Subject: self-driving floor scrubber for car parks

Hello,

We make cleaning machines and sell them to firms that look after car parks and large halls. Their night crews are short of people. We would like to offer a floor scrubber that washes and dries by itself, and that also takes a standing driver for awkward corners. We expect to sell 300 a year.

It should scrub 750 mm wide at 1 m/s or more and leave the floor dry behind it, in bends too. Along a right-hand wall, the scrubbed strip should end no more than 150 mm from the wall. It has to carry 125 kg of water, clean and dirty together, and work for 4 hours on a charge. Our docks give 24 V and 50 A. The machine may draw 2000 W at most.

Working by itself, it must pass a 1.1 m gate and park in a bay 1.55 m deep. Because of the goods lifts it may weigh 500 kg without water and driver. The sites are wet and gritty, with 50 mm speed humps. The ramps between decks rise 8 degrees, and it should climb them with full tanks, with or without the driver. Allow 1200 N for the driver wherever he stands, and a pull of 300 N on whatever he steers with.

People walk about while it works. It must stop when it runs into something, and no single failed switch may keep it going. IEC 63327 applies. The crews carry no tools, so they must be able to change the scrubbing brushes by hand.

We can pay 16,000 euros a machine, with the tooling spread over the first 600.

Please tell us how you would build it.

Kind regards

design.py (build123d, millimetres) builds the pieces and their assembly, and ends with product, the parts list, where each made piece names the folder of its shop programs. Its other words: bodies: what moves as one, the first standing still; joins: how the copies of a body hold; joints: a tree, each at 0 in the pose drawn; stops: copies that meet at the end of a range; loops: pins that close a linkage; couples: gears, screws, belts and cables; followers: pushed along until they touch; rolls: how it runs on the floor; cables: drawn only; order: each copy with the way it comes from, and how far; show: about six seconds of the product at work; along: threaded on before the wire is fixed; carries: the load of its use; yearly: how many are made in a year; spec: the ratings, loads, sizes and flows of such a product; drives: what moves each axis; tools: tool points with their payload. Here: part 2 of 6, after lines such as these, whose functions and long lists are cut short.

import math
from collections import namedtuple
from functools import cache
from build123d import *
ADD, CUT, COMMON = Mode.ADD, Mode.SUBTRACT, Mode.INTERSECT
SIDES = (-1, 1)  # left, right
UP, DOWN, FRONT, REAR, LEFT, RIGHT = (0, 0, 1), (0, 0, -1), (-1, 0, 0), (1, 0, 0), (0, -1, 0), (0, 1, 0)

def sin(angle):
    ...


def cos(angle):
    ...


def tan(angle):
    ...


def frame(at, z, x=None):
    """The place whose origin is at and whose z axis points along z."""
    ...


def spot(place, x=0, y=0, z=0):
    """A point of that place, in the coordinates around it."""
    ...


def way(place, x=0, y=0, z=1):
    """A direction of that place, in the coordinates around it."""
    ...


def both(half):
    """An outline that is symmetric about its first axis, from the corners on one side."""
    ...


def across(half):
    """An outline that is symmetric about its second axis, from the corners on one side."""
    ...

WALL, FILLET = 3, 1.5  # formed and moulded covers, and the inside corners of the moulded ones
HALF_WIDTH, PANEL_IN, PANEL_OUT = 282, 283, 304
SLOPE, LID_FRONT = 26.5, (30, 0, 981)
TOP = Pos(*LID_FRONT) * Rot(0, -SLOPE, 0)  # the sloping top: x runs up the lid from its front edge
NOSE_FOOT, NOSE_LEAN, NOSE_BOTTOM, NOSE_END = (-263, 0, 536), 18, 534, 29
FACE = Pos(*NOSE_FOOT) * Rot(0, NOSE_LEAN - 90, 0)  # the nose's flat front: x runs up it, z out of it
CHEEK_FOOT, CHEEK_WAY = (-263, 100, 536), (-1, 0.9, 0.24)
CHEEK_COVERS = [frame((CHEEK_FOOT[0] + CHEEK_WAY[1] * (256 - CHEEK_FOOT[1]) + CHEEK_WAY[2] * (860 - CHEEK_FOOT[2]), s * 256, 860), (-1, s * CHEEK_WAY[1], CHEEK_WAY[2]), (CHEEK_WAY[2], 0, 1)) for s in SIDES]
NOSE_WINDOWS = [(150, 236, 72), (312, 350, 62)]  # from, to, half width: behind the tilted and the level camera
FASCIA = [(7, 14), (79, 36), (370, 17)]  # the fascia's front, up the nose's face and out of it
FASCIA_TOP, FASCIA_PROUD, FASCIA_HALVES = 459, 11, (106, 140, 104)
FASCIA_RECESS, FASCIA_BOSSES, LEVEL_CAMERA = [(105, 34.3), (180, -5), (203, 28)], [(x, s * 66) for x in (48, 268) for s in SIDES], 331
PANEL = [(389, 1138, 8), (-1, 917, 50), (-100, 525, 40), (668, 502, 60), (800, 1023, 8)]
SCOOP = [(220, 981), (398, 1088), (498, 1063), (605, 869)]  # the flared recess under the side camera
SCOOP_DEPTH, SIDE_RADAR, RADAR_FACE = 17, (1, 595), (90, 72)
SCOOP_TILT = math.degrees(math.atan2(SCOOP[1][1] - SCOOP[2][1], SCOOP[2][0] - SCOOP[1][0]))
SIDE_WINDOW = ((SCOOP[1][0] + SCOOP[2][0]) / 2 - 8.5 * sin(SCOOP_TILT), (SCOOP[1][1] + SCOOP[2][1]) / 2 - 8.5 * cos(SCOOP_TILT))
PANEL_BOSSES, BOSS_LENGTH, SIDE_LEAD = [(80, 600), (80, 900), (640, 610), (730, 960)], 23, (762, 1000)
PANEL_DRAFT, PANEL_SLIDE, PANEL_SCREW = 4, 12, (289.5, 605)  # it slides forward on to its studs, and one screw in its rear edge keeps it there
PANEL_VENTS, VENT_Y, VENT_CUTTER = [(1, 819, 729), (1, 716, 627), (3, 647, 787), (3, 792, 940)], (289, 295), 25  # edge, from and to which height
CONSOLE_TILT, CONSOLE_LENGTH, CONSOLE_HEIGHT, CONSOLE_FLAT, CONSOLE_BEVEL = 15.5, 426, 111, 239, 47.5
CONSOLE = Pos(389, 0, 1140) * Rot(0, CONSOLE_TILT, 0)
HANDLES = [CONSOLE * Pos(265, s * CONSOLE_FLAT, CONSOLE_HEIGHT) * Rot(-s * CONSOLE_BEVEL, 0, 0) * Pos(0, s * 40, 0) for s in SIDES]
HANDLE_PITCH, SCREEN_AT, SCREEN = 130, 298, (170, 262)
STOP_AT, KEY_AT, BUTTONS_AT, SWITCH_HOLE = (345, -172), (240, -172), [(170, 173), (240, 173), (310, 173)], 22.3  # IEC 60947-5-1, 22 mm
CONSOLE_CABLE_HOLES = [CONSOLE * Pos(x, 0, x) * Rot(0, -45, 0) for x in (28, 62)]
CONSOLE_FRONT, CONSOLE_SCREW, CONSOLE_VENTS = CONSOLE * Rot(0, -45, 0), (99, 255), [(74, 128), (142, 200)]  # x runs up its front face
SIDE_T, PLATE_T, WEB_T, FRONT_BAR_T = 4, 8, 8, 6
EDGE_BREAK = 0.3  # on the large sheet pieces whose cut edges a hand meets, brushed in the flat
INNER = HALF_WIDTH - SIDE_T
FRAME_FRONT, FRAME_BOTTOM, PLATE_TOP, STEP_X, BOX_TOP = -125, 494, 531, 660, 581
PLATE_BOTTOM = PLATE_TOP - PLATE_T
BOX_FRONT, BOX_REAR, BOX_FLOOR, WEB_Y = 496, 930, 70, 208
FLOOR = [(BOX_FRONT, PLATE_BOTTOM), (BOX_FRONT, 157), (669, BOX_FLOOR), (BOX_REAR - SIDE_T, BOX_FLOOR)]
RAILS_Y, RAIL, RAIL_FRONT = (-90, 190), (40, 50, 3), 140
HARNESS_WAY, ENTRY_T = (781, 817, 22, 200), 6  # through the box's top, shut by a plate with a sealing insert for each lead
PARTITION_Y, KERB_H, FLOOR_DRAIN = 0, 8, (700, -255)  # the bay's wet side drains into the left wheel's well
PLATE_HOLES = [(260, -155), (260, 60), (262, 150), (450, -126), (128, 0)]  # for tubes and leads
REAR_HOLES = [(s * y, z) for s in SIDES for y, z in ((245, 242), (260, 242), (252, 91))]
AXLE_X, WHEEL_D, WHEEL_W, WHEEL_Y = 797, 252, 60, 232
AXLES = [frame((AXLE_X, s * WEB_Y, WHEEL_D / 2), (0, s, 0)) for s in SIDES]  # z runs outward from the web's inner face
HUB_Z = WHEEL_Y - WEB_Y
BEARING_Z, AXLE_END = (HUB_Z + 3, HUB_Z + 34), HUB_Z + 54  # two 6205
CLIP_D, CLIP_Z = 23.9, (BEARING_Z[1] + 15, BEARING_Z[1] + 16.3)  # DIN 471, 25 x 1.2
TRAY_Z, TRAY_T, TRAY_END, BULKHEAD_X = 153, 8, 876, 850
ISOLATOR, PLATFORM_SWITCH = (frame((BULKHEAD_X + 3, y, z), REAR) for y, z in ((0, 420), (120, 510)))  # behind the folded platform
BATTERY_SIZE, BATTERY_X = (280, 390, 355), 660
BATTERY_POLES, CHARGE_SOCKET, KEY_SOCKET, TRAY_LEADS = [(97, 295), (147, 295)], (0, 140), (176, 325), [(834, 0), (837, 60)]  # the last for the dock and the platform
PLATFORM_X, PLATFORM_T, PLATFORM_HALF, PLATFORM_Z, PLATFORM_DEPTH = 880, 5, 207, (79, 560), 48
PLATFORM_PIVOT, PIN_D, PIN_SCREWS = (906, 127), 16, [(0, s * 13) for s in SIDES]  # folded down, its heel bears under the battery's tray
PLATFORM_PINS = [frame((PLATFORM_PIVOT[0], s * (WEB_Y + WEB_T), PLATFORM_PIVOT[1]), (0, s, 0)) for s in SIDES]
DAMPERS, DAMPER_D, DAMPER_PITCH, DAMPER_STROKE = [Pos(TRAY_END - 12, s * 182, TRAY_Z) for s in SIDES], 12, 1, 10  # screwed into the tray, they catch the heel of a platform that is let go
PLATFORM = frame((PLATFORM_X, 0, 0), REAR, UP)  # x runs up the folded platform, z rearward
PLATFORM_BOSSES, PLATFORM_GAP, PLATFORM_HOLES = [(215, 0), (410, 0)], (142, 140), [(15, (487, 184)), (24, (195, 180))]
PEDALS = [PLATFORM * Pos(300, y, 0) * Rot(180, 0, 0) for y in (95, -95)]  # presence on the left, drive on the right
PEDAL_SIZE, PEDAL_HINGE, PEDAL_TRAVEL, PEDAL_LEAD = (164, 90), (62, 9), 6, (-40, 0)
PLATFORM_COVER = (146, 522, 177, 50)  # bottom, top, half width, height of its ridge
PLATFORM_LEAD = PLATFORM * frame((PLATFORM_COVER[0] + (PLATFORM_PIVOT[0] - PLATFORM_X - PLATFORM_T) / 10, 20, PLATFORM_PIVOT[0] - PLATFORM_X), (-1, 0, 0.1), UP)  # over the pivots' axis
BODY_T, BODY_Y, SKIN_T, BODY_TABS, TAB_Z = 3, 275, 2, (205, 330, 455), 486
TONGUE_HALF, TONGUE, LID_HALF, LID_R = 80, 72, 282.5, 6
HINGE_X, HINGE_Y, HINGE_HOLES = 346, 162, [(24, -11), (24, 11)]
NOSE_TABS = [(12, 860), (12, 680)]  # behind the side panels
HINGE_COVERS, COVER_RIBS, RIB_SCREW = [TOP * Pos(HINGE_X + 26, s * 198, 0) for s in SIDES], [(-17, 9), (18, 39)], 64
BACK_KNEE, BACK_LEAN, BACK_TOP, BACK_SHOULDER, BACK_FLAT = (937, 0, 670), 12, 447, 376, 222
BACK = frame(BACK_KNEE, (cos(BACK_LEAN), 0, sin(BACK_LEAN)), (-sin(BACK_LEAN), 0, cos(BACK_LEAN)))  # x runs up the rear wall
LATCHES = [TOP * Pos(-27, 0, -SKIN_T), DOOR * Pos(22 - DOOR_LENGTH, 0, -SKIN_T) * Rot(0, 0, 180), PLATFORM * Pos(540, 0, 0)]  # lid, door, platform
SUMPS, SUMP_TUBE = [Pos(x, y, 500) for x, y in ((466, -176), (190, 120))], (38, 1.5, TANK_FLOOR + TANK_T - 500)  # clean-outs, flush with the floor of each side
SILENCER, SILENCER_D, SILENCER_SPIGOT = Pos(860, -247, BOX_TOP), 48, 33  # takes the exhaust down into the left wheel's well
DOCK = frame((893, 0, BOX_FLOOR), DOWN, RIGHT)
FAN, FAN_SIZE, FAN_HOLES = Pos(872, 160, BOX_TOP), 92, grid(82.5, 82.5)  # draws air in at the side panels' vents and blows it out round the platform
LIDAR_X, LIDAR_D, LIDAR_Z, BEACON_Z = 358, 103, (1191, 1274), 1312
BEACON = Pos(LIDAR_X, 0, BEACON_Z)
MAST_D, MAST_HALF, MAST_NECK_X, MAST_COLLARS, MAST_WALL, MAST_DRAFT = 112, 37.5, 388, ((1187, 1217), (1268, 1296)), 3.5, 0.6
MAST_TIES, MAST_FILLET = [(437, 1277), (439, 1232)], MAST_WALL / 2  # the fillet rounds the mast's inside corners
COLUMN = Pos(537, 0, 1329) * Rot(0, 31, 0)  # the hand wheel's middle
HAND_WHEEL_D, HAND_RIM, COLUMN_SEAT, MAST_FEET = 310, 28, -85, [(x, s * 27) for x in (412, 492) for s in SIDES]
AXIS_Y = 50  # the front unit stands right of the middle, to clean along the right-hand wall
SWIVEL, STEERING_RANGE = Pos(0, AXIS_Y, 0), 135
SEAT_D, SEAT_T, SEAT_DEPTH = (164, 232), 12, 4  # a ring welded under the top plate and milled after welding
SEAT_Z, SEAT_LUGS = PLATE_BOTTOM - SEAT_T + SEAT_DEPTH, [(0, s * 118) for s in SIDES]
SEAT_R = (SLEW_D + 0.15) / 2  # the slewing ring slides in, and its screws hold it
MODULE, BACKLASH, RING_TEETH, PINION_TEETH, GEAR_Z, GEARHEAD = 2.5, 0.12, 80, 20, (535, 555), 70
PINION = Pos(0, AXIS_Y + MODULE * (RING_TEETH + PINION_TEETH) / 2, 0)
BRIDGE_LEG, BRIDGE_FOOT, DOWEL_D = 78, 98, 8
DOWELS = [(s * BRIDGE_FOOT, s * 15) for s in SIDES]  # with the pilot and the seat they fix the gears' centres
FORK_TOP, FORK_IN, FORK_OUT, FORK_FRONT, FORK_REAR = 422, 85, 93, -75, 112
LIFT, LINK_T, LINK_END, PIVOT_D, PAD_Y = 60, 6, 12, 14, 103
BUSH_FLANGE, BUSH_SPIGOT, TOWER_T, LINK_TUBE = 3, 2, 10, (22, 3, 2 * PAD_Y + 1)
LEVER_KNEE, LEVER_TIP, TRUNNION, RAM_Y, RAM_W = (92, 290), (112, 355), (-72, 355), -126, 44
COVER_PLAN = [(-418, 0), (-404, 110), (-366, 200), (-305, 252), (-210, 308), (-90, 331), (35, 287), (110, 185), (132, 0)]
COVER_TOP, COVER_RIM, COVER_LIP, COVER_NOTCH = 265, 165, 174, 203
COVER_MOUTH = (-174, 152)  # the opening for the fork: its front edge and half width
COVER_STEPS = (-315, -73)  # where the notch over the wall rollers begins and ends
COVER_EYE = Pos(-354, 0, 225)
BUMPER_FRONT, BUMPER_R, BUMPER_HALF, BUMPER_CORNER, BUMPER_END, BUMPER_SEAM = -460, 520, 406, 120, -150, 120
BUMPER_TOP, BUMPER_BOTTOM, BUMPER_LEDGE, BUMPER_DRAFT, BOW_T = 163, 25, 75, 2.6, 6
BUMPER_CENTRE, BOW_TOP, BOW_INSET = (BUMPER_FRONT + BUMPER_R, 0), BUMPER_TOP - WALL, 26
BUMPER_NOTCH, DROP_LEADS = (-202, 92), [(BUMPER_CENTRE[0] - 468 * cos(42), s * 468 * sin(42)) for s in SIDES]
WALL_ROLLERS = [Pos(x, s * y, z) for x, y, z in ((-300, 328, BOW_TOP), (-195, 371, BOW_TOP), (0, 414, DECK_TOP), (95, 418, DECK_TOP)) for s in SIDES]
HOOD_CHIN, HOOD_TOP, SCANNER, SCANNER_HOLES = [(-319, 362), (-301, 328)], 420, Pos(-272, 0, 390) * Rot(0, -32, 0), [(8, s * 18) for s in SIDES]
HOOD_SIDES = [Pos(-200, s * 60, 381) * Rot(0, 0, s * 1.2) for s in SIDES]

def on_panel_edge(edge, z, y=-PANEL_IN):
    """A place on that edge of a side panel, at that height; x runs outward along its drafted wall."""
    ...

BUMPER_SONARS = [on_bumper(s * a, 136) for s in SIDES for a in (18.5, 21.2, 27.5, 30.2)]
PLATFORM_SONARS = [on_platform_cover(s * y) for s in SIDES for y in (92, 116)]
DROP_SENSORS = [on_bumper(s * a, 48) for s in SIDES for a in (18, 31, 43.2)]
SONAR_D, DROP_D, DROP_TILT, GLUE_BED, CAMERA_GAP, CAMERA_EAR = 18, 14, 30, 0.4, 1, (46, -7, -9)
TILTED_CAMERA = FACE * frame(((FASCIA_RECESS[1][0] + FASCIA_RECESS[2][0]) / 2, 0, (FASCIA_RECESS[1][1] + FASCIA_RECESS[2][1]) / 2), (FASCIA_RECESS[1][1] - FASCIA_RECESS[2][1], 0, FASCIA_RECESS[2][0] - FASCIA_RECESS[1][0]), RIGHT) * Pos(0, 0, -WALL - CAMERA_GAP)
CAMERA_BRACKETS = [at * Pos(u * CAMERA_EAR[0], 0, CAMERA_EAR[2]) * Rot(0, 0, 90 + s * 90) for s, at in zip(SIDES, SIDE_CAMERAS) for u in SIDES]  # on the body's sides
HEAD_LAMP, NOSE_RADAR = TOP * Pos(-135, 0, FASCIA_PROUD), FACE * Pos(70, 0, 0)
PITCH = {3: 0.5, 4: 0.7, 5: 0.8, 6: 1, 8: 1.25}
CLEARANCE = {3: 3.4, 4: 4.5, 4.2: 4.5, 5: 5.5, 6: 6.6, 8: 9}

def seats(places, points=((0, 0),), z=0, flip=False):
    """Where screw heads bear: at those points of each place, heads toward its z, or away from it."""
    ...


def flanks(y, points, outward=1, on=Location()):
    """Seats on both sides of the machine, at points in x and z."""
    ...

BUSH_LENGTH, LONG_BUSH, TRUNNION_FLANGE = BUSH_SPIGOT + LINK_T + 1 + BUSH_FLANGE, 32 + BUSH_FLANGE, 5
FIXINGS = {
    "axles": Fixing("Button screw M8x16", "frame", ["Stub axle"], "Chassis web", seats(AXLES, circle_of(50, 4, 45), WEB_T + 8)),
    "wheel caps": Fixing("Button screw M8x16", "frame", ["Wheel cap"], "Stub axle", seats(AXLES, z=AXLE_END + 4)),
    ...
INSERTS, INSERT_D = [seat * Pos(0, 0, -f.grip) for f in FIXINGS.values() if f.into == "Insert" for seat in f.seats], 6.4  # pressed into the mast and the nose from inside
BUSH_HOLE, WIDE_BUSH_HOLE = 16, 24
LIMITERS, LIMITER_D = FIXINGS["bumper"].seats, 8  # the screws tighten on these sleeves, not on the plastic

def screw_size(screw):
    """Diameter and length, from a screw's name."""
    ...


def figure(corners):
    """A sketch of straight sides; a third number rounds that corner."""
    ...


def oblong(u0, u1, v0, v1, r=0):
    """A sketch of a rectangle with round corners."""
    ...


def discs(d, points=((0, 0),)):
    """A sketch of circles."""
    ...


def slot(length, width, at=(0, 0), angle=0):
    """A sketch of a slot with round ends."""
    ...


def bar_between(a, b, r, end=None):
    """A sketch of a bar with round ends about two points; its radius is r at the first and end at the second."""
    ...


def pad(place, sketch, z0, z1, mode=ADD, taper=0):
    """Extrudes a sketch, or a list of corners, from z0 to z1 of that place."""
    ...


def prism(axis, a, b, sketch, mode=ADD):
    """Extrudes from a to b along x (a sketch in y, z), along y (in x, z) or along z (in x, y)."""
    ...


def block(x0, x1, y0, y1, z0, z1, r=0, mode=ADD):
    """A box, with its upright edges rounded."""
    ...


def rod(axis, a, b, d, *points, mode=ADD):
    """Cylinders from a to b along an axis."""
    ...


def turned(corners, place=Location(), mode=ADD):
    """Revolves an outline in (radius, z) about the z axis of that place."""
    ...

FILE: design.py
def beside(path, t):
    """The path that runs t to the left of this one."""
    points = [Vector(p[:2]) for p in path]
    ways = [(q - p).normalized() for p, q in zip(points, points[1:])]
    return [tuple(p + Vector(-u.Y - v.Y, u.X + v.X) * (t / (1 + u.dot(v))))[:2] for p, u, v in zip(points, [ways[0], *ways], [*ways, ways[-1]])]


def bent(axis, a, b, path, t, r=None):
    """Sheet of thickness t that lies to the left of a path, with bends of inside radius r."""
    r, points = r or t, [Vector(p) for p in path]
    turns = [0, *((q - p).cross(s - q).Z for p, q, s in zip(points, points[1:], points[2:])), 0]
    near = [(*p, turn and r + t * (turn > 0)) for p, turn in zip(path, turns)]
    far = [(*p, turn and r + t * (turn < 0)) for p, turn in zip(beside(path, t), turns)]
    prism(axis, a, b, near + far[::-1])


def flange(place, a, b, angle, leg, t, r=None):
    """Folds a leg from the edge a to b of the sheet on that place (the sheet lies left of the edge; a positive angle folds up).
    leg: its length, or its free corners from a round to b, or a function that gives these from the leg's place."""
    r, edge = r or t, Vector(a) - Vector(b)
    root = place * Location(Plane(origin=Vector(b), x_dir=edge, z_dir=UP))
    pivot = t + r if angle > 0 else -r
    section = root * Location(Plane.XZ) * oblong(0, edge.length, 0, t).face()
    revolve(section, Axis(spot(root, 0, 0, pivot), way(root, math.copysign(1, angle), 0, 0)), abs(angle))
    tip = root * Pos(0, 0, pivot) * Rot(angle, 0, 0) * Pos(0, 0, -pivot)
    corners = leg(tip) if callable(leg) else leg if isinstance(leg, list) else [(edge.length, leg, min(leg / 2, 4)), (0, leg, min(leg / 2, 4))]
    pad(tip, [(0, 0), (edge.length, 0), *corners], 0, t)


def rolled(centre, radius, t, half_angle, z0, z1, heading=0):
    """A strip rolled about an upright axis, from radius outward, half_angle to each side of heading."""
    place = Pos(*centre, 0) * Rot(0, 0, heading - half_angle) * Location(Plane.XZ)
    revolve(place * oblong(radius, radius + t, z0, z1).face(), Axis((*centre, 0), UP), 2 * half_angle)


def break_edges(p, size):
    """Chamfers a sheet's cut edges on both sides, all but the short ones and those of small holes."""
    if not size:
        return
    normals = {}
    for face in p.faces():
        for edge in face.edges():
            normals.setdefault(edge, []).append(face.normal_at(edge @ 0.5))
    chamfer([edge for edge, ways in normals.items() if ways[0].get_angle(ways[-1]) > 45 and edge.length > (80 if edge.is_closed else 10)], size)


def faceted(facets, inset=0, r=0, reach=3000):
    """The body behind flat facets (a point and an outward direction each), set in by inset, its edges rounded to r."""
    with BuildPart() as p:
        Box(reach, reach, reach)
        for point, normal in facets:
            split(bisect_by=Plane(origin=Vector(point) - Vector(normal).normalized() * inset, z_dir=normal), keep=Keep.BOTTOM)
        if r:
            fillet(p.edges(), r - inset)
    return p.part


def paired(point, normal):
    """A facet and its mirror image on the other side."""
    (x, y, z), (u, v, w) = point, normal
    return [((x, s * y, z), (u, s * v, w)) for s in SIDES]


def mirrored(part):
    """The piece for the other side."""
    with BuildPart() as p:
        add(part)
        mirror(about=Plane.XZ, mode=Mode.REPLACE)
    return p.part


def local(place, point):
    """A point in the coordinates of that place."""
    return (place.inverse() * Pos(point)).position


def xz(place, x, z):
    """A point of that place, as seen from the side."""
    p = spot(place, x, 0, z)
    return p.X, p.Z


def bores(places, d, z0, z1):
    """Round holes from z0 to z1 of each place."""
    add([place * Pos(0, 0, min(z0, z1)) * Solid.make_cylinder(d / 2, abs(z1 - z0)) for place in places], mode=CUT)


def screw_holes(name, at=Location()):
    """Clearance holes and threads for the screws that pass through the named piece or end in it; at is where the piece stands."""
    for f in FIXINGS.values():
        d, length = screw_size(f.screw)
        places = [at.inverse() * seat for seat in f.seats]
        if name in f.through:
            bores(places, INSERT_D if f.into in ("Insert", "Clinch nut") and name == f.through[-1] else CLEARANCE[d], 1, -length)
        if name == f.into:
            bores(places, d if d in PITCH else 3.4, 0, -length - 3 * PITCH.get(d, 0.7) * (name != "Rubber mount"))


def gear(teeth, z0, z1):
    """Involute spur teeth, 20 degrees, with a tooth on +x."""
    pitch = MODULE * teeth / 2
    base, tip, root = pitch * cos(20), pitch + MODULE, pitch - 1.25 * MODULE

    def half_tooth(r):
        involute = lambda a: math.degrees(math.tan(a) - a)
        return math.degrees((math.pi * MODULE / 2 - BACKLASH) / 2 / pitch) + involute(math.radians(20)) - involute(math.acos(min(base / r, 1)))

    at = lambda r, a: Vector(r * cos(a), r * sin(a))
    flank, edges = [root + (tip - root) * f for f in (0, 0.15, 0.3, 0.5, 0.75, 1)], []
    for k in range(teeth):
        a, b = 360 * k / teeth, 360 * (k + 1) / teeth
        edges += [Edge.make_spline([at(r, a - half_tooth(r)) for r in flank]), Edge.make_three_point_arc(at(tip, a - half_tooth(tip)), at(tip, a), at(tip, a + half_tooth(tip))),
                  Edge.make_spline([at(r, a + half_tooth(r)) for r in flank[::-1]]), Edge.make_three_point_arc(at(root, a + half_tooth(root)), at(root, (a + b) / 2), at(root, b - half_tooth(root)))]
    prism("z", z0, z1, Face(Wire(edges)))


def swept(d, bore, *path):
    """A round bar or tube along a path of lines and arcs; the second point's fourth number is the radius of every bend."""
    with BuildLine() as line:
        FilletPolyline(*(p[:3] for p in path), radius=path[1][3])
    with BuildSketch(Plane(origin=path[0][:3], z_dir=Vector(path[1][:3]) - Vector(path[0][:3]))) as section:
        Circle(d / 2)
        if bore:
            Circle(bore / 2, mode=CUT)
    sweep(section.sketch, line.line)


# ---------------------------------------------------------------- covers
@cache
def nose_body(inset):
    return faceted([(LID_FRONT, tuple(way(TOP))), (NOSE_FOOT, tuple(way(FACE))), *paired(CHEEK_FOOT, CHEEK_WAY), *paired((NOSE_END, LID_HALF, 0), (-sin(1.5), cos(1.5), 0)),
                    ((0, 0, NOSE_BOTTOM - 40), (-sin(3), 0, -cos(3))), ((NOSE_END + 90, 0, 0), REAR)], inset, 20)


def tongue_notch():
    return oblong(-TONGUE - 1, 14, -TONGUE_HALF - 1, TONGUE_HALF + 1, 6.5)


def make_nose():
    with BuildPart() as p:
        add(nose_body(0))
        add(nose_body(WALL), mode=CUT)
        block(-400, NOSE_END, -400, 400, NOSE_BOTTOM, 1100, mode=COMMON)
        pad(TOP, tongue_notch(), -10, 10, CUT)
        for x0, x1, half in NOSE_WINDOWS:
            pad(FACE, oblong(x0, x1, -half, half, 8), -10, 10, CUT)
        bores([NOSE_RADAR, HEAD_LAMP * Pos(0, 0, -FASCIA_PROUD), *flanks(LID_HALF, [SIDE_RADAR])], 9, -6, 2)  # for leads
        screw_holes("Nose")
    return p.part


def make_nose_floor():
    front, rear = NOSE_FOOT[0] + 5, FRAME_FRONT - 6.5
    half = lambda x: CHEEK_FOOT[1] + (x - CHEEK_FOOT[0] - 6) / CHEEK_WAY[1]
    with BuildPart() as p:  # guards the steering gears
        prism("z", NOSE_BOTTOM + 1, NOSE_BOTTOM + 1 + WALL, both([(front, 0), (front, half(front), 16), (rear, half(rear), 3), (rear, 0)]))
        screw_holes("Nose floor")
    return p.part


def scoop_facets():
    """The flared recess of the left panel: a floor that runs out downward, and three walls at 45 degrees."""
    a, b, c, d = (Vector(x, -PANEL_OUT, z) for x, z in SCOOP)
    walls = [(p, (q - p).normalized().cross(Vector(RIGHT)) + Vector(RIGHT)) for p, q in ((a, b), (b, c), (c, d))]
    deep = (b + c) / 2 + Vector(0, SCOOP_DEPTH, -SCOOP_DEPTH)
    return [*walls, (a, (deep - a).cross(d - a)), ((0, -PANEL_OUT - 20, 0), LEFT)]


@cache
def panel_body(inset):
    with BuildPart() as p:
        with BuildSketch() as rim:
            add(figure(PANEL))
            offset(amount=10 * tan(PANEL_DRAFT) - inset)
        pad(Location(Plane.XZ), rim.sketch, PANEL_IN - 10, PANEL_OUT - inset, taper=PANEL_DRAFT)
        fillet(p.faces().sort_by(Axis.Y)[0].edges(), 8 - inset)
        add(faceted(scoop_facets(), -inset, 6), mode=CUT)
    return p.part


def side_window():
    return slot(62, 10, SIDE_WINDOW, -SCOOP_TILT)


def radar_window():
    x, z = SIDE_RADAR
    return oblong(x - RADAR_FACE[0] / 2, x + RADAR_FACE[0] / 2, z - RADAR_FACE[1] / 2, z + RADAR_FACE[1] / 2, 9)


def vent_path(edge, z0, z1, out=7):
    """The line that the middle of the disc cutter follows along a vent, as seen from the side."""
    a, b = (spot(on_panel_edge(edge, z), 0, 0, out) for z in (z0, z1))
    return [(p.X, p.Z) for p in (a + (b - a).normalized() * 10, b - (b - a).normalized() * 10)]


@cache
def make_side_panel_left():
    with BuildPart() as p:
        add(panel_body(0))
        add(panel_body(WALL), mode=CUT)
        split(bisect_by=Plane.XZ.offset(PANEL_IN))
        prism("y", -PANEL_OUT - 1, -PANEL_IN, side_window(), CUT)
        prism("y", -PANEL_OUT - 1, -PANEL_IN, radar_window(), CUT)
        for vent in PANEL_VENTS:
            prism("y", -VENT_Y[1], -VENT_Y[0], bar_between(*vent_path(*vent), VENT_CUTTER / 2), CUT)
        screw_holes("Side panel")
    return p.part


def make_side_panel_right():
    return mirrored(make_side_panel_left())


@cache
def console_body(inset):
    return faceted([((0, 0, CONSOLE_HEIGHT), UP), *paired((0, CONSOLE_FLAT, CONSOLE_HEIGHT), (0, sin(CONSOLE_BEVEL), cos(CONSOLE_BEVEL))), *paired((0, PANEL_OUT, 0), (0, cos(2), sin(2))),
                    ((0, 0, 0), (-1, 0, 1)), ((CONSOLE_LENGTH, 0, 0), (cos(2), 0, sin(2))), ((0, 0, -40), DOWN)], inset, 10)


def screen_window():
    return oblong(SCREEN_AT - SCREEN[0] / 2, SCREEN_AT + SCREEN[0] / 2, -SCREEN[1] / 2, SCREEN[1] / 2, 5)


def console_vents():
    return [slot(y1 - y0, 8, (99, s * (y0 + y1) / 2), 90) for s in SIDES for y0, y1 in CONSOLE_VENTS]


def make_console():
    with BuildPart() as p:
        add(console_body(0))
        add(console_body(WALL), mode=CUT)
        split(bisect_by=Plane.XY)
        prism("z", CONSOLE_HEIGHT - 5, CONSOLE_HEIGHT, screen_window(), CUT)
        for vent in console_vents():
            prism("z", 0, CONSOLE_HEIGHT, vent, CUT)
        rod("z", CONSOLE_HEIGHT - 5, CONSOLE_HEIGHT, SWITCH_HOLE, STOP_AT, KEY_AT, *BUTTONS_AT, mode=CUT)
        bores([CONSOLE.inverse() * at for at in CONSOLE_CABLE_HOLES], 24, -5, 1)
        bores([CONSOLE.inverse() * at for at in FIXINGS["mast"].seats[2:]], 14, 0, 12)  # for the heads of the mast's rear screws
        screw_holes("Console", CONSOLE)
    return p.part


def cover_plan(inset):
    rim = Edge.make_spline([Vector(c) for c in both(COVER_PLAN)], periodic=True)
    points = [rim.position_at(k / 48) + rim.tangent_at(k / 48).cross(Vector(UP)) * inset for k in range(48)]
    return Face(Wire([Edge.make_spline(points[24:] + points[:24], periodic=True)]))


@cache
def cover_body(inset):
    with BuildPart() as p:
        low, top, lean = COVER_RIM - 12, COVER_TOP - inset, 31
        loft([Pos(0, 0, low) * cover_plan(inset), Pos(0, 0, COVER_TOP + 10) * cover_plan(inset + (COVER_TOP + 10 - low) * tan(2))], ruled=True)
        edge = 480 - inset * tan(lean / 2)
        turned([(0, low), (edge + (top - low) / tan(lean), low), (edge, top, 30 - inset), (0, top)], Pos(188, 0, 0), COMMON)
        fillet([e for e in p.edges() if e.geom_type == GeomType.BSPLINE and e.bounding_box().min.Z > COVER_RIM + 5], 9 - inset)
    return p.part


def cover_mouth():
    return oblong(COVER_MOUTH[0], 200, -COVER_MOUTH[1], COVER_MOUTH[1], 12)


def make_deck_cover():
    with BuildPart() as p:
        add(cover_body(0))
        add(cover_body(WALL), mode=CUT)
        split(bisect_by=Plane.XY.offset(COVER_RIM))
        prism("z", COVER_RIM, COVER_TOP + 1, cover_mouth(), CUT)
        prism("y", -400, 400, [(-500, COVER_RIM), (-500, COVER_LIP), (COVER_STEPS[0], COVER_LIP), (COVER_STEPS[0], COVER_NOTCH), (COVER_STEPS[1], COVER_NOTCH), (COVER_STEPS[1], COVER_RIM)], CUT)
        bores([COVER_EYE], 10, -15, 15)
        screw_holes("Deck cover", SWIVEL)
    return p.part


def bumper_plan(inset):
    with BuildSketch() as s:
        with Locations(BUMPER_CENTRE):
            Circle(BUMPER_R - inset)
        add(oblong(BUMPER_FRONT - 10, -60 - inset, inset - BUMPER_HALF, BUMPER_HALF - inset), mode=COMMON)
        fillet(s.vertices().sort_by(Axis.X)[:2], BUMPER_CORNER - inset)
        fillet(s.vertices().sort_by(Axis.X)[-2:], 30 - min(inset, 20))
    return s.sketch


@cache
def bumper_body(inset):
    with BuildPart() as p:
        pad(Location(), bumper_plan(inset - 12 * tan(BUMPER_DRAFT)), BUMPER_BOTTOM - 12, BUMPER_TOP - inset, taper=BUMPER_DRAFT)
        fillet(p.faces().sort_by(Axis.Z)[-1].edges(), 18 - inset)
    return p.part


def bumper_segment(y0, y1):
    with BuildPart() as p:
        add(bumper_body(0))
        add(bumper_body(WALL), mode=CUT)
        block(BUMPER_FRONT - 5, BUMPER_END, y0, y1, BUMPER_BOTTOM, 200, mode=COMMON)
        prism("z", 0, 200, bumper_plan(BUMPER_LEDGE), CUT)
        block(BUMPER_NOTCH[0], 0, -500, 500, 0, BUMPER_NOTCH[1], mode=CUT)
        bores(BUMPER_SONARS, SONAR_D, -6, 2)
        bores(DROP_SENSORS, DROP_D, -6, 2)
        bores(WALL_ROLLERS[:4], 22, -3, WALL + 1)
        bores([SWIVEL.inverse() * at for at in LIMITERS], LIMITER_D, 1, -WALL - 1)
    return p.part


def make_bumper_middle():
    return bumper_segment(0.5 - BUMPER_SEAM, BUMPER_SEAM - 0.5)


@cache
def make_bumper_left():
    return bumper_segment(-BUMPER_HALF - 5, -BUMPER_SEAM - 0.5)


def make_bumper_right():
    return mirrored(make_bumper_left())


def fascia_recess(inset):
    (x0, z0), (x1, z1), (x2, z2) = FASCIA_RECESS
    return faceted([((x0, 0, z0), (z1 - z0, 0, x0 - x1)), ((x1, 0, z1), (z2 - z1, 0, x1 - x2)), *paired((x2, 62, z2), (-0.07, 1, -0.25)), ((0, 0, 70), UP)], -inset, 6)


@cache
def fascia_body(inset):
    (x0, z0), (x1, z1), (x2, z2) = FASCIA
    foot, knee, head = FASCIA_HALVES
    top = FACE.inverse() * TOP
    with BuildPart() as p:
        add(faceted([((x0, 0, z0), (z0 - z1, 0, x1 - x0)), ((x1, 0, z1), (z1 - z2, 0, x2 - x1)), (spot(top, 0, 0, FASCIA_PROUD), way(top)), ((x0, 0, z0), (-1, 0, 0.1)), ((FASCIA_TOP, 0, -69), (1, 0, 0.1)),
                     *paired((x0, foot, 0), ((foot - knee) / (x2 - x0), 1, 0.15)), *paired((x2, knee, 0), ((knee - head) / (FASCIA_TOP - x2) + 0.12, 1, 0.15)), *paired((x0, foot - 14, z0), (-1, 1, 0.2)),
                     ((0, 0, -120), DOWN)], inset, 5))
        add(fascia_recess(inset), mode=CUT)
        if inset:
            fillet(next(f for f in p.faces() if f.inner_wires()).inner_wires()[0].edges(), FILLET)
    return p.part


@cache
def behind_fascia():
    """The nose's outside, less the room that the fascia's recess takes in it."""
    with BuildPart() as p:
        add(FACE.inverse() * nose_body(0))
        x0, x1, half = NOSE_WINDOWS[0]
        block(x0, x1, -half, half, -20, 5, mode=CUT)
    return p.part


def fascia_moulding():
    with BuildPart() as p:
        add(fascia_body(0))
        add(fascia_body(WALL), mode=CUT)
        for at in FASCIA_BOSSES:
            turned([(1.7, 0), (3.6, 0), (3.95, 35), (1.35, 35)], Pos(*at, 0))
        add(fascia_body(0), mode=COMMON)
        add(behind_fascia(), mode=CUT)
        block(-50, NOSE_WINDOWS[0][1] + 1, -200, 200, -200, -19, mode=CUT)
        prism("z", 0, 50, slot(82, 30, (LEVEL_CAMERA, 0), 90), CUT)
        prism("z", -10, 50, slot(64, 9, (local(FACE, TILTED_CAMERA.position).X - 1, 0), 90), CUT)
    return p.part


def make_fascia():
    with BuildPart() as p:
        add(fascia_moulding())
        bores([FACE.inverse() * HEAD_LAMP], 9, -6, 1)  # for the lamp's lead
    return p.part


def make_cheek_cover():
    with BuildPart() as p:
        prism("z", 0, WALL, oblong(-54, 54, -21, 21, 8))
        screw_holes("Cheek cover", CHEEK_COVERS[0])
    return p.part


@cache
def platform_cover_body(inset):
    x0, x1, half, ridge = PLATFORM_COVER
    return faceted([((0, 0, ridge), UP), *paired((0, 25, ridge), (0, 20, 152)), *paired((0, half, PLATFORM_T), (0, 1, 0.35)), ((x0, 0, PLATFORM_T), (-1, 0, 0.1)),
                    ((x1, 0, PLATFORM_T + 12), (0.6, 0, 1)), ((x1, 0, PLATFORM_T), (1, 0, 0.1)), ((0, 0, -20), DOWN)], inset, 5)


def make_platform_cover():
    with BuildPart() as p:
        add(platform_cover_body(0))
        add(platform_cover_body(WALL), mode=CUT)
        split(bisect_by=Plane.XY.offset(PLATFORM_T + 0.4))
        bores([PLATFORM.inverse() * at for at in PLATFORM_SONARS], SONAR_D, -6, 2)
        bores([PLATFORM.inverse() * PLATFORM_LEAD], BUSH_HOLE, -6, 2)
    return p.part

def post(d, length, name, at):
    with BuildPart() as p:
        turned([(0, 0), (d / 2 - 0.5, 0), (d / 2, 0.5), (d / 2, length - 0.5), (d / 2 - 0.5, length), (0, length)])
        screw_holes(name, at)
    return p.part


def make_panel_post():
    neck = -BODY_T - 0.5
    with BuildPart() as p:  # bonded behind the side panel; its head hooks into a keyhole
        turned([(0, neck - 3), (6.5, neck - 3), (7, neck - 2.5), (7, neck), (4, neck), (4, 0), (10, 0), (10, BOSS_LENGTH - 0.5), (9.5, BOSS_LENGTH), (0, BOSS_LENGTH)])
    return p.part


def make_platform_post():
    return post(20, PLATFORM_COVER[3] - WALL - PLATFORM_T, "Platform post", seats(PLATFORM, PLATFORM_BOSSES, PLATFORM_T)[0])


def rib_screws():
    return [(sum(rib) / 2, s * RIB_SCREW) for rib in COVER_RIBS for s in SIDES]


def hinge_cover_room():
    """The hollow that takes the hinge's leaf, open to the front."""
    with BuildPart() as p:
        pad(Location(), oblong(-17, 39, -70, 70, 2), 0, 4, taper=8)
        pad(Location(), oblong(-40, 0, -58, 58), 0, 3, taper=8)
        for x0, x1 in COVER_RIBS:
            pad(Location(), oblong(x0 + 2, x1 - 2, -56, 56, 2), 4, 7, taper=8)
        for x, y in rib_screws():
            pad(Location(), oblong(x - 3.8, x + 3.8, *sorted((math.copysign(RIB_SCREW - 3.8, y), math.copysign(75, y))), 3), 0, 8, CUT, -2)
    return p.part


def make_hinge_cover():
    with BuildPart() as p:
        pad(Location(), oblong(-19, 41, -72, 72, 4), 0, 6, taper=8)
        for x0, x1 in COVER_RIBS:
            pad(Location(), oblong(x0, x1, -70, 70, 3), 6, 9, taper=15)
        block(40, 41, -2, 2, 0, 2.5)  # land for the gate in the rear face
        add(hinge_cover_room(), mode=CUT)
        for x, y in rib_screws():
            pad(Location(), oblong(x - 5.5, x + 5.5, *sorted((math.copysign(RIB_SCREW - 5, y), math.copysign(75, y))), 4), 4, 10, CUT, -2)
        screw_holes("Hinge cover", HINGE_COVERS[0])
    return p.part


def drum(x, r, z0, z1, corner):
    """The right half of an upright cylinder whose ends have draft."""
    lean = r * tan(MAST_DRAFT)
    with BuildPart() as p:
        turned([(0, z0), (r, z0, corner), (r, z1, corner), (0, z1)], Pos(x, 0, 0) * Rot(0, 0, -90))
        prism("x", x - r - 1, x + r + 1, [(0, z0), (r, z0 + lean), (r, z1 - lean), (0, z1)], COMMON)
    return p.part


def mast_column(inset):
    """The right half of the flat column behind the lidar, with draft."""
    seat, (low, high) = COLUMN * Pos(0, 0, COLUMN_SEAT), MAST_COLLARS
    side = [(MAST_NECK_X - 4, 1120), (MAST_NECK_X - 4, low[1] - 2), (412, low[1] - 2), (412, high[0] + 2), (LIDAR_X + 14, high[0] + 2), (LIDAR_X + 14, BEACON_Z - 1), (396, BEACON_Z - 1), (402, BEACON_Z + 4), (426, BEACON_Z + 4),
            (440, high[1]), xz(seat, -44, 0), xz(seat, 36, 0), (524, 1222), (500, 1120)]
    with BuildPart() as p:
        pad(Location(Plane.XZ), beside([side[-1], *side, side[0]], -inset)[1:-1], 0, inset - MAST_HALF, taper=MAST_DRAFT)
    return p.part


def collar_blend(x, z, out):
    """The fillet where the neck or the beacon's seat leaves a collar at that height, upward or downward."""
    r = MAST_HALF + 0.5
    with BuildPart() as p:
        add([drum(x, r, z - 5, z + 5, 0), drum(x, MAST_D / 2, *sorted((z, z - out * 8)), 0)])
        fillet(p.edges().sort_by_distance((x, r, z))[0], MAST_FILLET)
        rod("z", z - 10, z + 10, MAST_D - 9, (LIDAR_X, 0), mode=COMMON)
    return p.part


def over_roof(part, inset=0):
    """What stands above the roof, on a foot with draft."""
    return part.split(Plane(TOP * Pos(0, 0, inset) * Rot(MAST_DRAFT, 0, 0)))


@cache
def mast_body():
    """The right half of the mast: column, neck, the two collars that hold the lidar, and the beacon's seat."""
    low, high = MAST_COLLARS
    with BuildPart() as p:
        add(mast_column(0))
        chamfer(p.faces().sort_by(Axis.Y)[-1].edges().filter_by(lambda e: e.center().X > 414 and e.center().Z > 1200), 3)
        add([drum(MAST_NECK_X, MAST_HALF + 0.5, 1120, low[0] + 10, 0), drum(LIDAR_X, MAST_D / 2, *low, 4), drum(LIDAR_X, MAST_D / 2, *high, 4), drum(LIDAR_X, MAST_HALF + 0.5, high[0] + 10, BEACON_Z, 4)])
        add([collar_blend(MAST_NECK_X, low[0], -1), collar_blend(LIDAR_X, high[1], 1)])
    return over_roof(p.part)


def mast_core(part):
    """A part of the mast's hollow, with all edges rounded that lie off the parting."""
    with BuildPart() as p:
        add(part)
        fillet([e for e in p.edges() if e.bounding_box().max.Y > 1], MAST_FILLET)
    return p.part


@cache
def mast_room():
    (low, high), r = MAST_COLLARS, MAST_HALF + 0.5 - MAST_WALL
    with BuildPart() as p:
        add([mast_core(over_roof(part, MAST_WALL)) for part in (mast_column(MAST_WALL), drum(MAST_NECK_X, r, 1120, low[0] + 10, 0))])
        add([mast_core(drum(LIDAR_X, MAST_D / 2 - MAST_WALL, low[0] + MAST_WALL, high[1] - MAST_WALL, 0)), mast_core(drum(LIDAR_X, r, high[0] + 10, BEACON_Z - MAST_WALL, 0))])
    return p.part


def mast_windows():
    """For the steering sensor, the cables and the beacon: where each lies, with z out of the wall, and its outline."""
    return [(COLUMN * Pos(0, 0, COLUMN_SEAT), discs(51)), (TOP * Pos(456, 0, 0) * Rot(0, 180, 0), slot(72, 30)), (BEACON, discs(SWITCH_HOLE))]


def mast_moulding():
    with BuildPart() as p:
        add(mast_body())
        add(mast_room(), mode=CUT)
        for at, window in mast_windows():
            pad(at, window, -6, 0.5, CUT)
    return p.part


def mast_half(side):
    with BuildPart() as p:
        add(mast_moulding() if side > 0 else mirrored(mast_moulding()))
        screw_holes("Mast")
    return p.part


def make_mast_left():
    return mast_half(-1)


def make_mast_right():
    return mast_half(1)


def make_mast_spacer():
    return post(16, 2 * (MAST_HALF - MAST_WALL), "Mast spacer", flanks(MAST_HALF - MAST_WALL, MAST_TIES, -1)[0])


def make_hub_cover():
    with BuildPart() as p:
        rod("z", 0, WALL, 86)
        screw_holes("Hub cover", COLUMN)
    return p.part


def scanner_well(grow):
    with BuildPart() as p:
        pad(Location(), oblong(-26 - grow, 26 + grow, -26 - grow, 26 + grow, 4 + grow), -35 - grow, 8, taper=-5)
        fillet(p.faces().sort_by(Axis.Z)[0].edges(), FILLET + grow)
    return p.part


@cache
def hood_body(inset):
    """About the scanner's seat."""
    (x0, z0), (x1, z1) = HOOD_CHIN
    facets = [(spot(SCANNER, 0, 0, 2), way(SCANNER)), ((0, 0, HOOD_TOP), UP), ((x0, 0, z0), (z1 - z0, 0, x0 - x1)), *paired(HOOD_SIDES[1].position, way(HOOD_SIDES[1], 0, 1, 0)),
              *paired((x0, 39, 0), (-0.23, 1, 0)), ((0, 0, z1 - 40), DOWN), ((0, 0, 0), REAR)]
    with BuildPart() as p:
        add(SCANNER.inverse() * faceted(facets, inset, 6))
        add(scanner_well(inset), mode=CUT)
        if inset:
            fillet(p.faces().sort_by(Axis.Z)[-1].inner_wires()[0].edges(), FILLET)
    return p.part


def beyond_hood():
    """What lies under and behind the hood's rim."""
    with BuildPart() as p:
        pad(SCANNER.inverse() * Location(Plane.XZ), [(-700, HOOD_CHIN[1][1]), (-128, HOOD_CHIN[1][1]), (-102, 352), (FORK_FRONT - 4, 352), (FORK_FRONT - 4, 800), (300, 800), (300, 0), (-700, 0)], -200, 200)
    return p.part


def hood_moulding():
    with BuildPart() as p:
        add(hood_body(0))
        add([hood_body(WALL), beyond_hood()], mode=CUT)
        rod("z", -40, -30, 12, (-8, 0), mode=CUT)
        rod("z", -40, -30, CLEARANCE[3], *SCANNER_HOLES, mode=CUT)
    return p.part


def make_scanner_hood():
    with BuildPart() as p:
        add(hood_moulding())
        bores([SCANNER.inverse() * at * frame((40, 0, 19), RIGHT) for at in HOOD_SIDES], 7, -8, 8)  # for the lamps' leads
        screw_holes("Scanner hood", SWIVEL * SCANNER)
    return p.part


CAP_FACE, CAP_R, CAP_CROWN, CAP_WALL = HUB_Z + WHEEL_W, 100, 10, 2.5
CAP_FILLET = CAP_WALL / 2


def cap_dome(inset):
    with BuildPart() as p:
        turned([(0, CAP_FACE + 1), (CAP_R - inset, CAP_FACE + 1), (CAP_R - inset - 0.3, CAP_FACE + 6 - inset, inset / 2), (45, CAP_FACE + 3 + CAP_CROWN - inset, 400 - inset), (0, CAP_FACE + 3 + CAP_CROWN - inset)])
    return p.part


def cap_badge(grow):
    return slot(106 + 2 * grow, 30 + 2 * grow, (38, 0))


def cap_pocket():
    """The recess for the badge, and the well for the screw."""
    with BuildPart() as p:
        pad(Location(), cap_badge(0), CAP_FACE + 3.5, CAP_FACE + 20, taper=-1.5)
        fillet(p.faces().sort_by(Axis.Z)[0].edges(), CAP_FILLET)
        turned([(0, AXLE_END + 4), (12.5, AXLE_END + 4, CAP_FILLET), (12.9, CAP_FACE + 4), (0, CAP_FACE + 4)])
    return p.part


def cap_room():
    """The hollow behind the dome, round the back of the badge's recess."""
    with BuildPart() as p:
        add(cap_dome(CAP_WALL))
        pad(Location(), cap_badge(CAP_WALL), CAP_FACE + 1, CAP_FACE + 14, CUT, -1.5)
        fillet([e for e in p.edges(Select.LAST) if e.bounding_box().min.Z > CAP_FACE + 2 and e.bounding_box().max.Y < 20 and e.bounding_box().min.Y > -20], CAP_FILLET)
    return p.part


def make_wheel_cap():
    with BuildPart() as p:
        add(cap_dome(0))
        add(cap_room(), mode=CUT)
        turned([(0, AXLE_END), (15.6, AXLE_END), (15.8, CAP_FACE + 1, CAP_FILLET), (17.2, CAP_FACE + 1), (17.2, CAP_FACE + 2), (0, CAP_FACE + 2)])
        add(cap_pocket(), mode=CUT)
        screw_holes("Wheel cap", AXLES[0])
    return p.part


def make_cap_badge():
    with BuildPart() as p:
        prism("z", CAP_FACE + 3.5, CAP_FACE + 3.5 + WALL, cap_badge(-CAP_FILLET))
    return p.part


# ---------------------------------------------------------------- chassis
def make_chassis_side(broken=EDGE_BREAK):
    with BuildPart() as p:
        prism("y", 0, SIDE_T, [(FRAME_FRONT, PLATE_TOP), (FRAME_FRONT, FRAME_BOTTOM, 3), (100, FRAME_BOTTOM), (165, 470, 20), (BOX_FRONT, 470, 4), (*FLOOR[1], 8), FLOOR[2], (AXLE_X, BOX_FLOOR), (AXLE_X, 175),
                               (BOX_REAR - SIDE_T, 175), (BOX_REAR - SIDE_T, BOX_TOP), (750, BOX_TOP), (750, BOX_TOP + 24, 2), (712, BOX_TOP + 24, 2), (712, BOX_TOP), (STEP_X, BOX_TOP, 3), (STEP_X, PLATE_TOP, 3)])
        rod("y", 0, SIDE_T, WHEEL_D + 8, (AXLE_X, WHEEL_D / 2), mode=CUT)
        screw_holes("Chassis side", Pos(0, INNER, 0))
        break_edges(p, broken)
    return p.part


def make_chassis_floor(broken=EDGE_BREAK):
    with BuildPart() as p:
        bent("y", -INNER, INNER, FLOOR, SIDE_T)
        ramp = frame((FLOOR[2][0], 0, BOX_FLOOR), (FLOOR[1][1] - BOX_FLOOR, 0, FLOOR[2][0] - BOX_FRONT))
        for s in SIDES:
            pad(ramp, oblong(-20, 400, *sorted((s * (WEB_Y + WEB_T + 8), s * 300)), 4), -10, 200, CUT)  # the wheel's well
        bores([DOCK], 20, -10, 0)
        screw_holes("Chassis floor")
        break_edges(p, broken)
    return p.part


def make_chassis_web(broken=EDGE_BREAK):
    inside = beside(FLOOR, SIDE_T)
    with BuildPart() as p:
        prism("y", 0, WEB_T, [inside[0], (*inside[1], 8), (*inside[2], 8), inside[3], (inside[3][0], BOX_TOP - SIDE_T), (STEP_X, BOX_TOP - SIDE_T), (STEP_X, PLATE_BOTTOM)])
        rod("y", 0, WEB_T, PIN_D, PLATFORM_PIVOT, mode=CUT)
        rod("y", 0, WEB_T, 30, (AXLE_X, WHEEL_D / 2), mode=CUT)
        screw_holes("Chassis web", Pos(0, WEB_Y, 0))
        break_edges(p, broken)
    return p.part


def make_top_plate():
    with BuildPart() as p:
        block(FRAME_FRONT, STEP_X, -INNER, INNER, PLATE_BOTTOM, PLATE_TOP)
        rod("z", PLATE_BOTTOM, PLATE_TOP, SEAT_D[0] + 2, (0, AXIS_Y), mode=CUT)
        bores(FIXINGS["slewing ring"].seats, CLEARANCE[8], 0, -40)  # behind the tips of the bearing's screws
        bores(seats(PINION, DOWELS), DOWEL_D, PLATE_BOTTOM, PLATE_TOP)
        bores(SUMPS, SUMP_TUBE[0] + 8, 0, 50)
        rod("z", PLATE_BOTTOM, PLATE_TOP, 32, tuple(PINION.position)[:2], mode=CUT)
        rod("z", PLATE_BOTTOM, PLATE_TOP, WIDE_BUSH_HOLE, *PLATE_HOLES, mode=CUT)
        for s in SIDES:
            for x in BODY_TABS:
                block(x - 21, x + 21, *sorted((s * (BODY_Y - 4), s * 300)), 0, 600, mode=CUT)
        screw_holes("Top plate")
    return p.part


def make_bearing_seat():
    (bore, outside), low = (d / 2 for d in SEAT_D), PLATE_BOTTOM - SEAT_T
    with BuildPart() as p:
        turned([(bore, SEAT_Z), (SEAT_R, SEAT_Z), (SEAT_R, low + 0.5), (SEAT_R + 0.5, low), (outside, low), (outside, PLATE_BOTTOM), (bore, PLATE_BOTTOM)])
        rod("z", low, PLATE_BOTTOM, 22, *SEAT_LUGS)
        rod("z", low, PLATE_BOTTOM, CLEARANCE[6], *SEAT_LUGS, mode=CUT)  # it is held by these two eyes
        screw_holes("Bearing seat", SWIVEL)
    return p.part


def make_front_bar(broken=EDGE_BREAK):
    with BuildPart() as p:
        prism("x", FRAME_FRONT, FRAME_FRONT + FRONT_BAR_T, oblong(-INNER, INNER, FRAME_BOTTOM, PLATE_BOTTOM))
        rod("x", FRAME_FRONT, FRAME_FRONT + FRONT_BAR_T, CLEARANCE[6], (249, 511), mode=CUT)
        screw_holes("Front bar")
        break_edges(p, broken)
    return p.part


def box_tube(x0, x1, w, h, wall):
    prism("x", x0, x1, oblong(-w / 2, w / 2, -h / 2, h / 2, 2 * wall))
    prism("x", x0, x1, oblong(wall - w / 2, w / 2 - wall, wall - h / 2, h / 2 - wall, wall), CUT)


def make_chassis_rail():
    with BuildPart() as p:
        box_tube(RAIL_FRONT - RAIL[1], BOX_FRONT, *RAIL)
        split(bisect_by=Plane(origin=(RAIL_FRONT, 0, 0), z_dir=(1, 0, 1)))
    return p.part


def make_rear_plate(broken=EDGE_BREAK):
    with BuildPart() as p:
        prism("x", BOX_REAR - SIDE_T, BOX_REAR, oblong(-HALF_WIDTH, HALF_WIDTH, BOX_FLOOR, BOX_TOP, 3))
        prism("x", BOX_REAR - SIDE_T, BOX_REAR, across([(0, 82), (45, 82), (WEB_Y + 4, 104, 6), (WEB_Y + 4, 568, 6), (0, 568)]), CUT)  # lower corners widened for the platform's flanges
        rod("x", BOX_REAR - SIDE_T, BOX_REAR, CLEARANCE[4], *REAR_HOLES, mode=CUT)
        break_edges(p, broken)
    return p.part


def make_box_top():
    with BuildPart() as p:
        block(STEP_X, BOX_REAR - SIDE_T, -INNER, INNER, BOX_TOP - SIDE_T, BOX_TOP)
        block(*HARNESS_WAY, 0, BOX_TOP, 10, CUT)
        rod("z", 0, BOX_TOP, 26, FLOOR_DRAIN, mode=CUT)
        bores([SILENCER], SILENCER_D + 1, -SIDE_T, 0)
        bores([FAN], FAN_SIZE - 4, -SIDE_T, 0)
        screw_holes("Box top")
    return p.part


def make_partition():
    sheet, foot, head = frame((0, PARTITION_Y + SKIN_T, 0), LEFT, REAR), (900, 625), (818, 1005)
    with BuildPart() as p:  # keeps the drain hoses and the vacuum motor from the electrics
        pad(sheet, [(STEP_X, BOX_TOP), (915, BOX_TOP), (915, 603, 4), (foot[0] + 3, foot[1] - 12), foot, head, (STEP_X, head[1], 4)], 0, SKIN_T)
        flange(sheet, foot, head, -90, 6, SKIN_T)
    return p.part


def make_kerb():
    with BuildPart() as p:
        block(STEP_X, STEP_X + 3, 0.5 - BODY_Y, PARTITION_Y, BOX_TOP, BOX_TOP + KERB_H)
    return p.part


def make_battery_tray():
    with BuildPart() as p:
        block(BATTERY_X - BATTERY_SIZE[0] / 2, TRAY_END, -WEB_Y, WEB_Y, TRAY_Z, TRAY_Z + TRAY_T)
        for d, at in zip((WIDE_BUSH_HOLE, BUSH_HOLE), TRAY_LEADS):
            rod("z", 0, 200, d, at, mode=CUT)
        bores(DAMPERS, DAMPER_D, 0, TRAY_T)
        screw_holes("Battery tray")
    return p.part


def make_striker():
    with BuildPart() as p:
        prism("x", PLATFORM_X - 10, PLATFORM_X, oblong(-25, 25, PLATFORM_Z[1] - 4, BOX_TOP - SIDE_T))
    return p.part


def make_bulkhead():
    with BuildPart() as p:
        bent("z", TRAY_Z + TRAY_T + 1, 524, [(BULKHEAD_X + 28, WEB_Y), (BULKHEAD_X, WEB_Y), (BULKHEAD_X, -WEB_Y), (BULKHEAD_X + 28, -WEB_Y)], 3)
        bores([ISOLATOR], 50, -3, 0)
        bores([PLATFORM_SWITCH], 12.5, -3, 0)
        screw_holes("Bulkhead")
    return p.part


def make_stub_axle():
    with BuildPart() as p:
        turned([(0, 0.5), (14.1, 0.5), (14.85, 1.25), (14.85, WEB_T), (34, WEB_T), (34, WEB_T + 7.5), (33.5, WEB_T + 8), (15.5, WEB_T + 8), (15.5, BEARING_Z[0] - 0.5), (15, BEARING_Z[0]),
                (12.5, BEARING_Z[0]), (12.5, CLIP_Z[0]), (CLIP_D / 2, CLIP_Z[0]), (CLIP_D / 2, CLIP_Z[1]), (12.5, CLIP_Z[1]), (12.5, AXLE_END - 1), (11.5, AXLE_END), (0, AXLE_END)])  # 25 h6 for 6205: the wheel turns, the inner rings slide on
        screw_holes("Stub axle", AXLES[0])
    return p.part


def make_bearing_spacer():
    with BuildPart() as p:
        turned([(12.7, BEARING_Z[0] + 15), (16, BEARING_Z[0] + 15), (16, BEARING_Z[1]), (12.7, BEARING_Z[1])])
    return p.part


def make_platform(broken=EDGE_BREAK):
    (low, high), (gap, gap_half) = PLATFORM_Z, PLATFORM_GAP
    edge, deep = PLATFORM_HALF - 2 * PLATFORM_T - 1, PLATFORM_DEPTH - 2 * PLATFORM_T - 1
    leg = [(495, 10, 5), (300, deep), (112, deep, 16), (low, 14, 5)]
    with BuildPart() as p:  # one channel from its heel to its end
        pad(Location(), both([(gap, 0), (gap, gap_half, 20), (low, gap_half, 5), (low, edge), (505, edge), (high, 142), (high, 0)]), 0, PLATFORM_T)
        flange(Location(), (low, -edge), (495, -edge), 90, [(495 - x, *c) for x, *c in leg[::-1]], PLATFORM_T, PLATFORM_T + 1)
        flange(Location(), (495, edge), (low, edge), 90, [(x - low, *c) for x, *c in leg], PLATFORM_T, PLATFORM_T + 1)
        rod("y", -300, 300, PIN_D, (PLATFORM_PIVOT[1], PLATFORM_PIVOT[0] - PLATFORM_X), mode=CUT)
        bores([PLATFORM.inverse() * LATCHES[2]], SWITCH_HOLE, 0, PLATFORM_T)
        bores([PLATFORM.inverse() * at for at in seats(PEDALS, [PEDAL_LEAD])], 9, -PLATFORM_T, 0)
        for d, at in PLATFORM_HOLES:
            rod("z", 0, PLATFORM_T, d, at, mode=CUT)
        screw_holes("Platform", PLATFORM)
        break_edges(p, broken)
    return p.part


def make_platform_pin():
    r = PIN_D / 2 - 0.025
    with BuildPart() as p:
        turned([(0, -16), (r - 1, -16), (r, -15), (r, 0), (19, 0), (19, 4.5), (18.5, 5), (0, 5)])
        screw_holes("Platform pin", PLATFORM_PINS[0])
    return p.part


def make_tread_mat():
    with BuildPart() as p:
        block(205, 500, -172, 172, -3, 0, 15)
        for at in PEDALS:
            pad(PLATFORM.inverse() * at, oblong(-PEDAL_SIZE[0] / 2 - 1, PEDAL_SIZE[0] / 2 + 1, -PEDAL_SIZE[1] / 2 - 1, PEDAL_SIZE[1] / 2 + 1, 7), 0, 3, CUT)
        rod("z", -3, 0, 14, *PLATFORM_BOSSES[1:], mode=CUT)
        prism("z", -3, 0, slot(40, 14, (PLATFORM_BOSSES[0][0] - 10, 0)), CUT)
    return p.part


def bush(length, flange_t=BUSH_FLANGE, play=0.08):
    """A flanged sleeve that a screw clamps, and that a link or roller turns on."""
    r = (PIVOT_D - play) / 2
    with BuildPart() as p:
        turned([(4.25, 0), (10.5, 0), (11, -0.5), (11, -flange_t), (r, -flange_t), (r, 0.5 - length), (r - 0.5, -length), (4.25, -length)])
    return p.part


def make_pivot_bush():
    return bush(BUSH_LENGTH, play=0.05)


def make_long_bush():
    return bush(LONG_BUSH)


def make_trunnion_bush():
    return bush(RAM_W + 2 + TRUNNION_FLANGE, TRUNNION_FLANGE)


# ---------------------------------------------------------------- body
def seam_end(z):
    """Where a line along the console, at that height in it, meets the rear wall."""
    start = spot(CONSOLE, 0, 0, z)
    return xz(CONSOLE, (Vector(BACK_KNEE) - start).dot(way(BACK)) / way(CONSOLE, 1, 0, 0).dot(way(BACK)), z)


@cache
def make_body_side_left(broken=EDGE_BREAK):
    sheet = frame((0, -BODY_Y, 0), LEFT, REAR)
    bevel = HANDLES[0] * Pos(0, 0, -WALL - BODY_T)
    seam = local(CONSOLE, spot(bevel))
    shelf = seam.Z - (BODY_Y + seam.Y) * tan(CONSOLE_BEVEL) - BODY_T * tan(45 - CONSOLE_BEVEL / 2)
    foot = PLATE_TOP
    tabs = [c for x in BODY_TABS for c in ((x - 20, foot), (x - 20, TAB_Z - 11, 8), (x + 20, TAB_Z - 11, 8), (x + 20, foot))]
    ears = [c for x, z in NOSE_TABS for c in ((NOSE_END + 2, z + 14), (x - 12, z + 14, 6), (x - 12, z - 14, 6), (NOSE_END + 2, z - 14))]
    with BuildPart() as p:
        pad(sheet, [(NOSE_END + 2, foot), *tabs, (STEP_X - 3, foot), (STEP_X - 3, BOX_TOP), (BACK_KNEE[0], BOX_TOP), BACK_KNEE[::2], seam_end(-2),
                    xz(CONSOLE, 380, -2), xz(CONSOLE, 380, shelf), xz(CONSOLE, 150, shelf), xz(CONSOLE, 150, -2), xz(CONSOLE, 90, -2), xz(CONSOLE, 90, 56), xz(CONSOLE, 61, 56), xz(CONSOLE, 3, -2),
                    xz(CONSOLE, -3, -2), xz(TOP, HINGE_X + 42, -10), xz(TOP, -3, -10), *ears], 0, BODY_T)
        flange(sheet, xz(CONSOLE, 380, shelf), xz(CONSOLE, 150, shelf), CONSOLE_BEVEL - 90, 34, BODY_T)
        pad(sheet, [(130, 620, 30), (590, 620, 30), (680, 960, 30), (620, 1025, 30), (260, 1025, 30), (130, 950, 30)], 0, BODY_T, CUT)  # behind the side panel
        pad(sheet, discs(BUSH_HOLE, [SIDE_LEAD]), 0, BODY_T, CUT)
        for x, z in PANEL_BOSSES:  # keyholes
            entry = (x + PANEL_SLIDE * cos(CONSOLE_TILT), z - PANEL_SLIDE * sin(CONSOLE_TILT))
            pad(sheet, bar_between((x, z), entry, 4.3), 0, BODY_T, CUT)
            pad(sheet, discs(15, [entry]), 0, BODY_T, CUT)
        screw_holes("Body side")
        break_edges(p, broken)
    return p.part


def make_body_side_right(broken=EDGE_BREAK):
    return mirrored(make_body_side_left(broken))


def make_body_corner():
    with BuildPart() as p:  # above the seam
        prism("y", 0, BODY_T, [seam_end(-1), xz(BACK, BACK_SHOULDER, 0), xz(CONSOLE, CONSOLE_LENGTH + 1.5, 26), xz(CONSOLE, CONSOLE_LENGTH + 1.5, -1)])
    return p.part


def make_console_lug():
    x, y = CONSOLE_SCREW
    with BuildPart() as p:
        prism("z", -2, 2, [(-40, BODY_Y - y), (-40, 0, 6), (-10, -10, 6), (9, -10, 6), (9, 6, 4), (-18, BODY_Y - y)])
        rod("z", -2, 2, 4, mode=CUT)
    return p.part


def make_camera_bracket():
    knee = (abs(CAMERA_BRACKETS[0].position.Y) - BODY_Y - BODY_T - 3) / sin(45)
    with BuildPart() as p:
        bent("x", -5, 5, [(5, 0), (-knee, 0), (-knee - 22 * cos(45), 22 * sin(45))], 3)
        rod("z", -3, 0, 3, mode=CUT)
    return p.part


def make_camera_bridge():
    ear = FACE.inverse() * TILTED_CAMERA * Pos(0, 0, CAMERA_EAR[2])
    up = way(ear, 0, -1, 0)
    tip, knee = ear.position + up * 7, ear.position - up * (ear.position.Z + 2 * WALL) / up.Z
    with BuildPart() as p:  # across the back of the nose bracket's window, with two ears for the tilted camera
        bent("y", -82, 82, [(tip.X, tip.Z), (knee.X, knee.Z), (knee.X - 22, knee.Z)], 3)
        for y0, y1 in ((-90, -53), (-41, 41), (53, 90)):
            block(knee.X - 3, 300, y0, y1, -20, 40, mode=CUT)
        block(knee.X - 40, knee.X - 10, -68, 68, -20, 40, 4, CUT)
        screw_holes("Camera bridge", FACE)
    return p.part
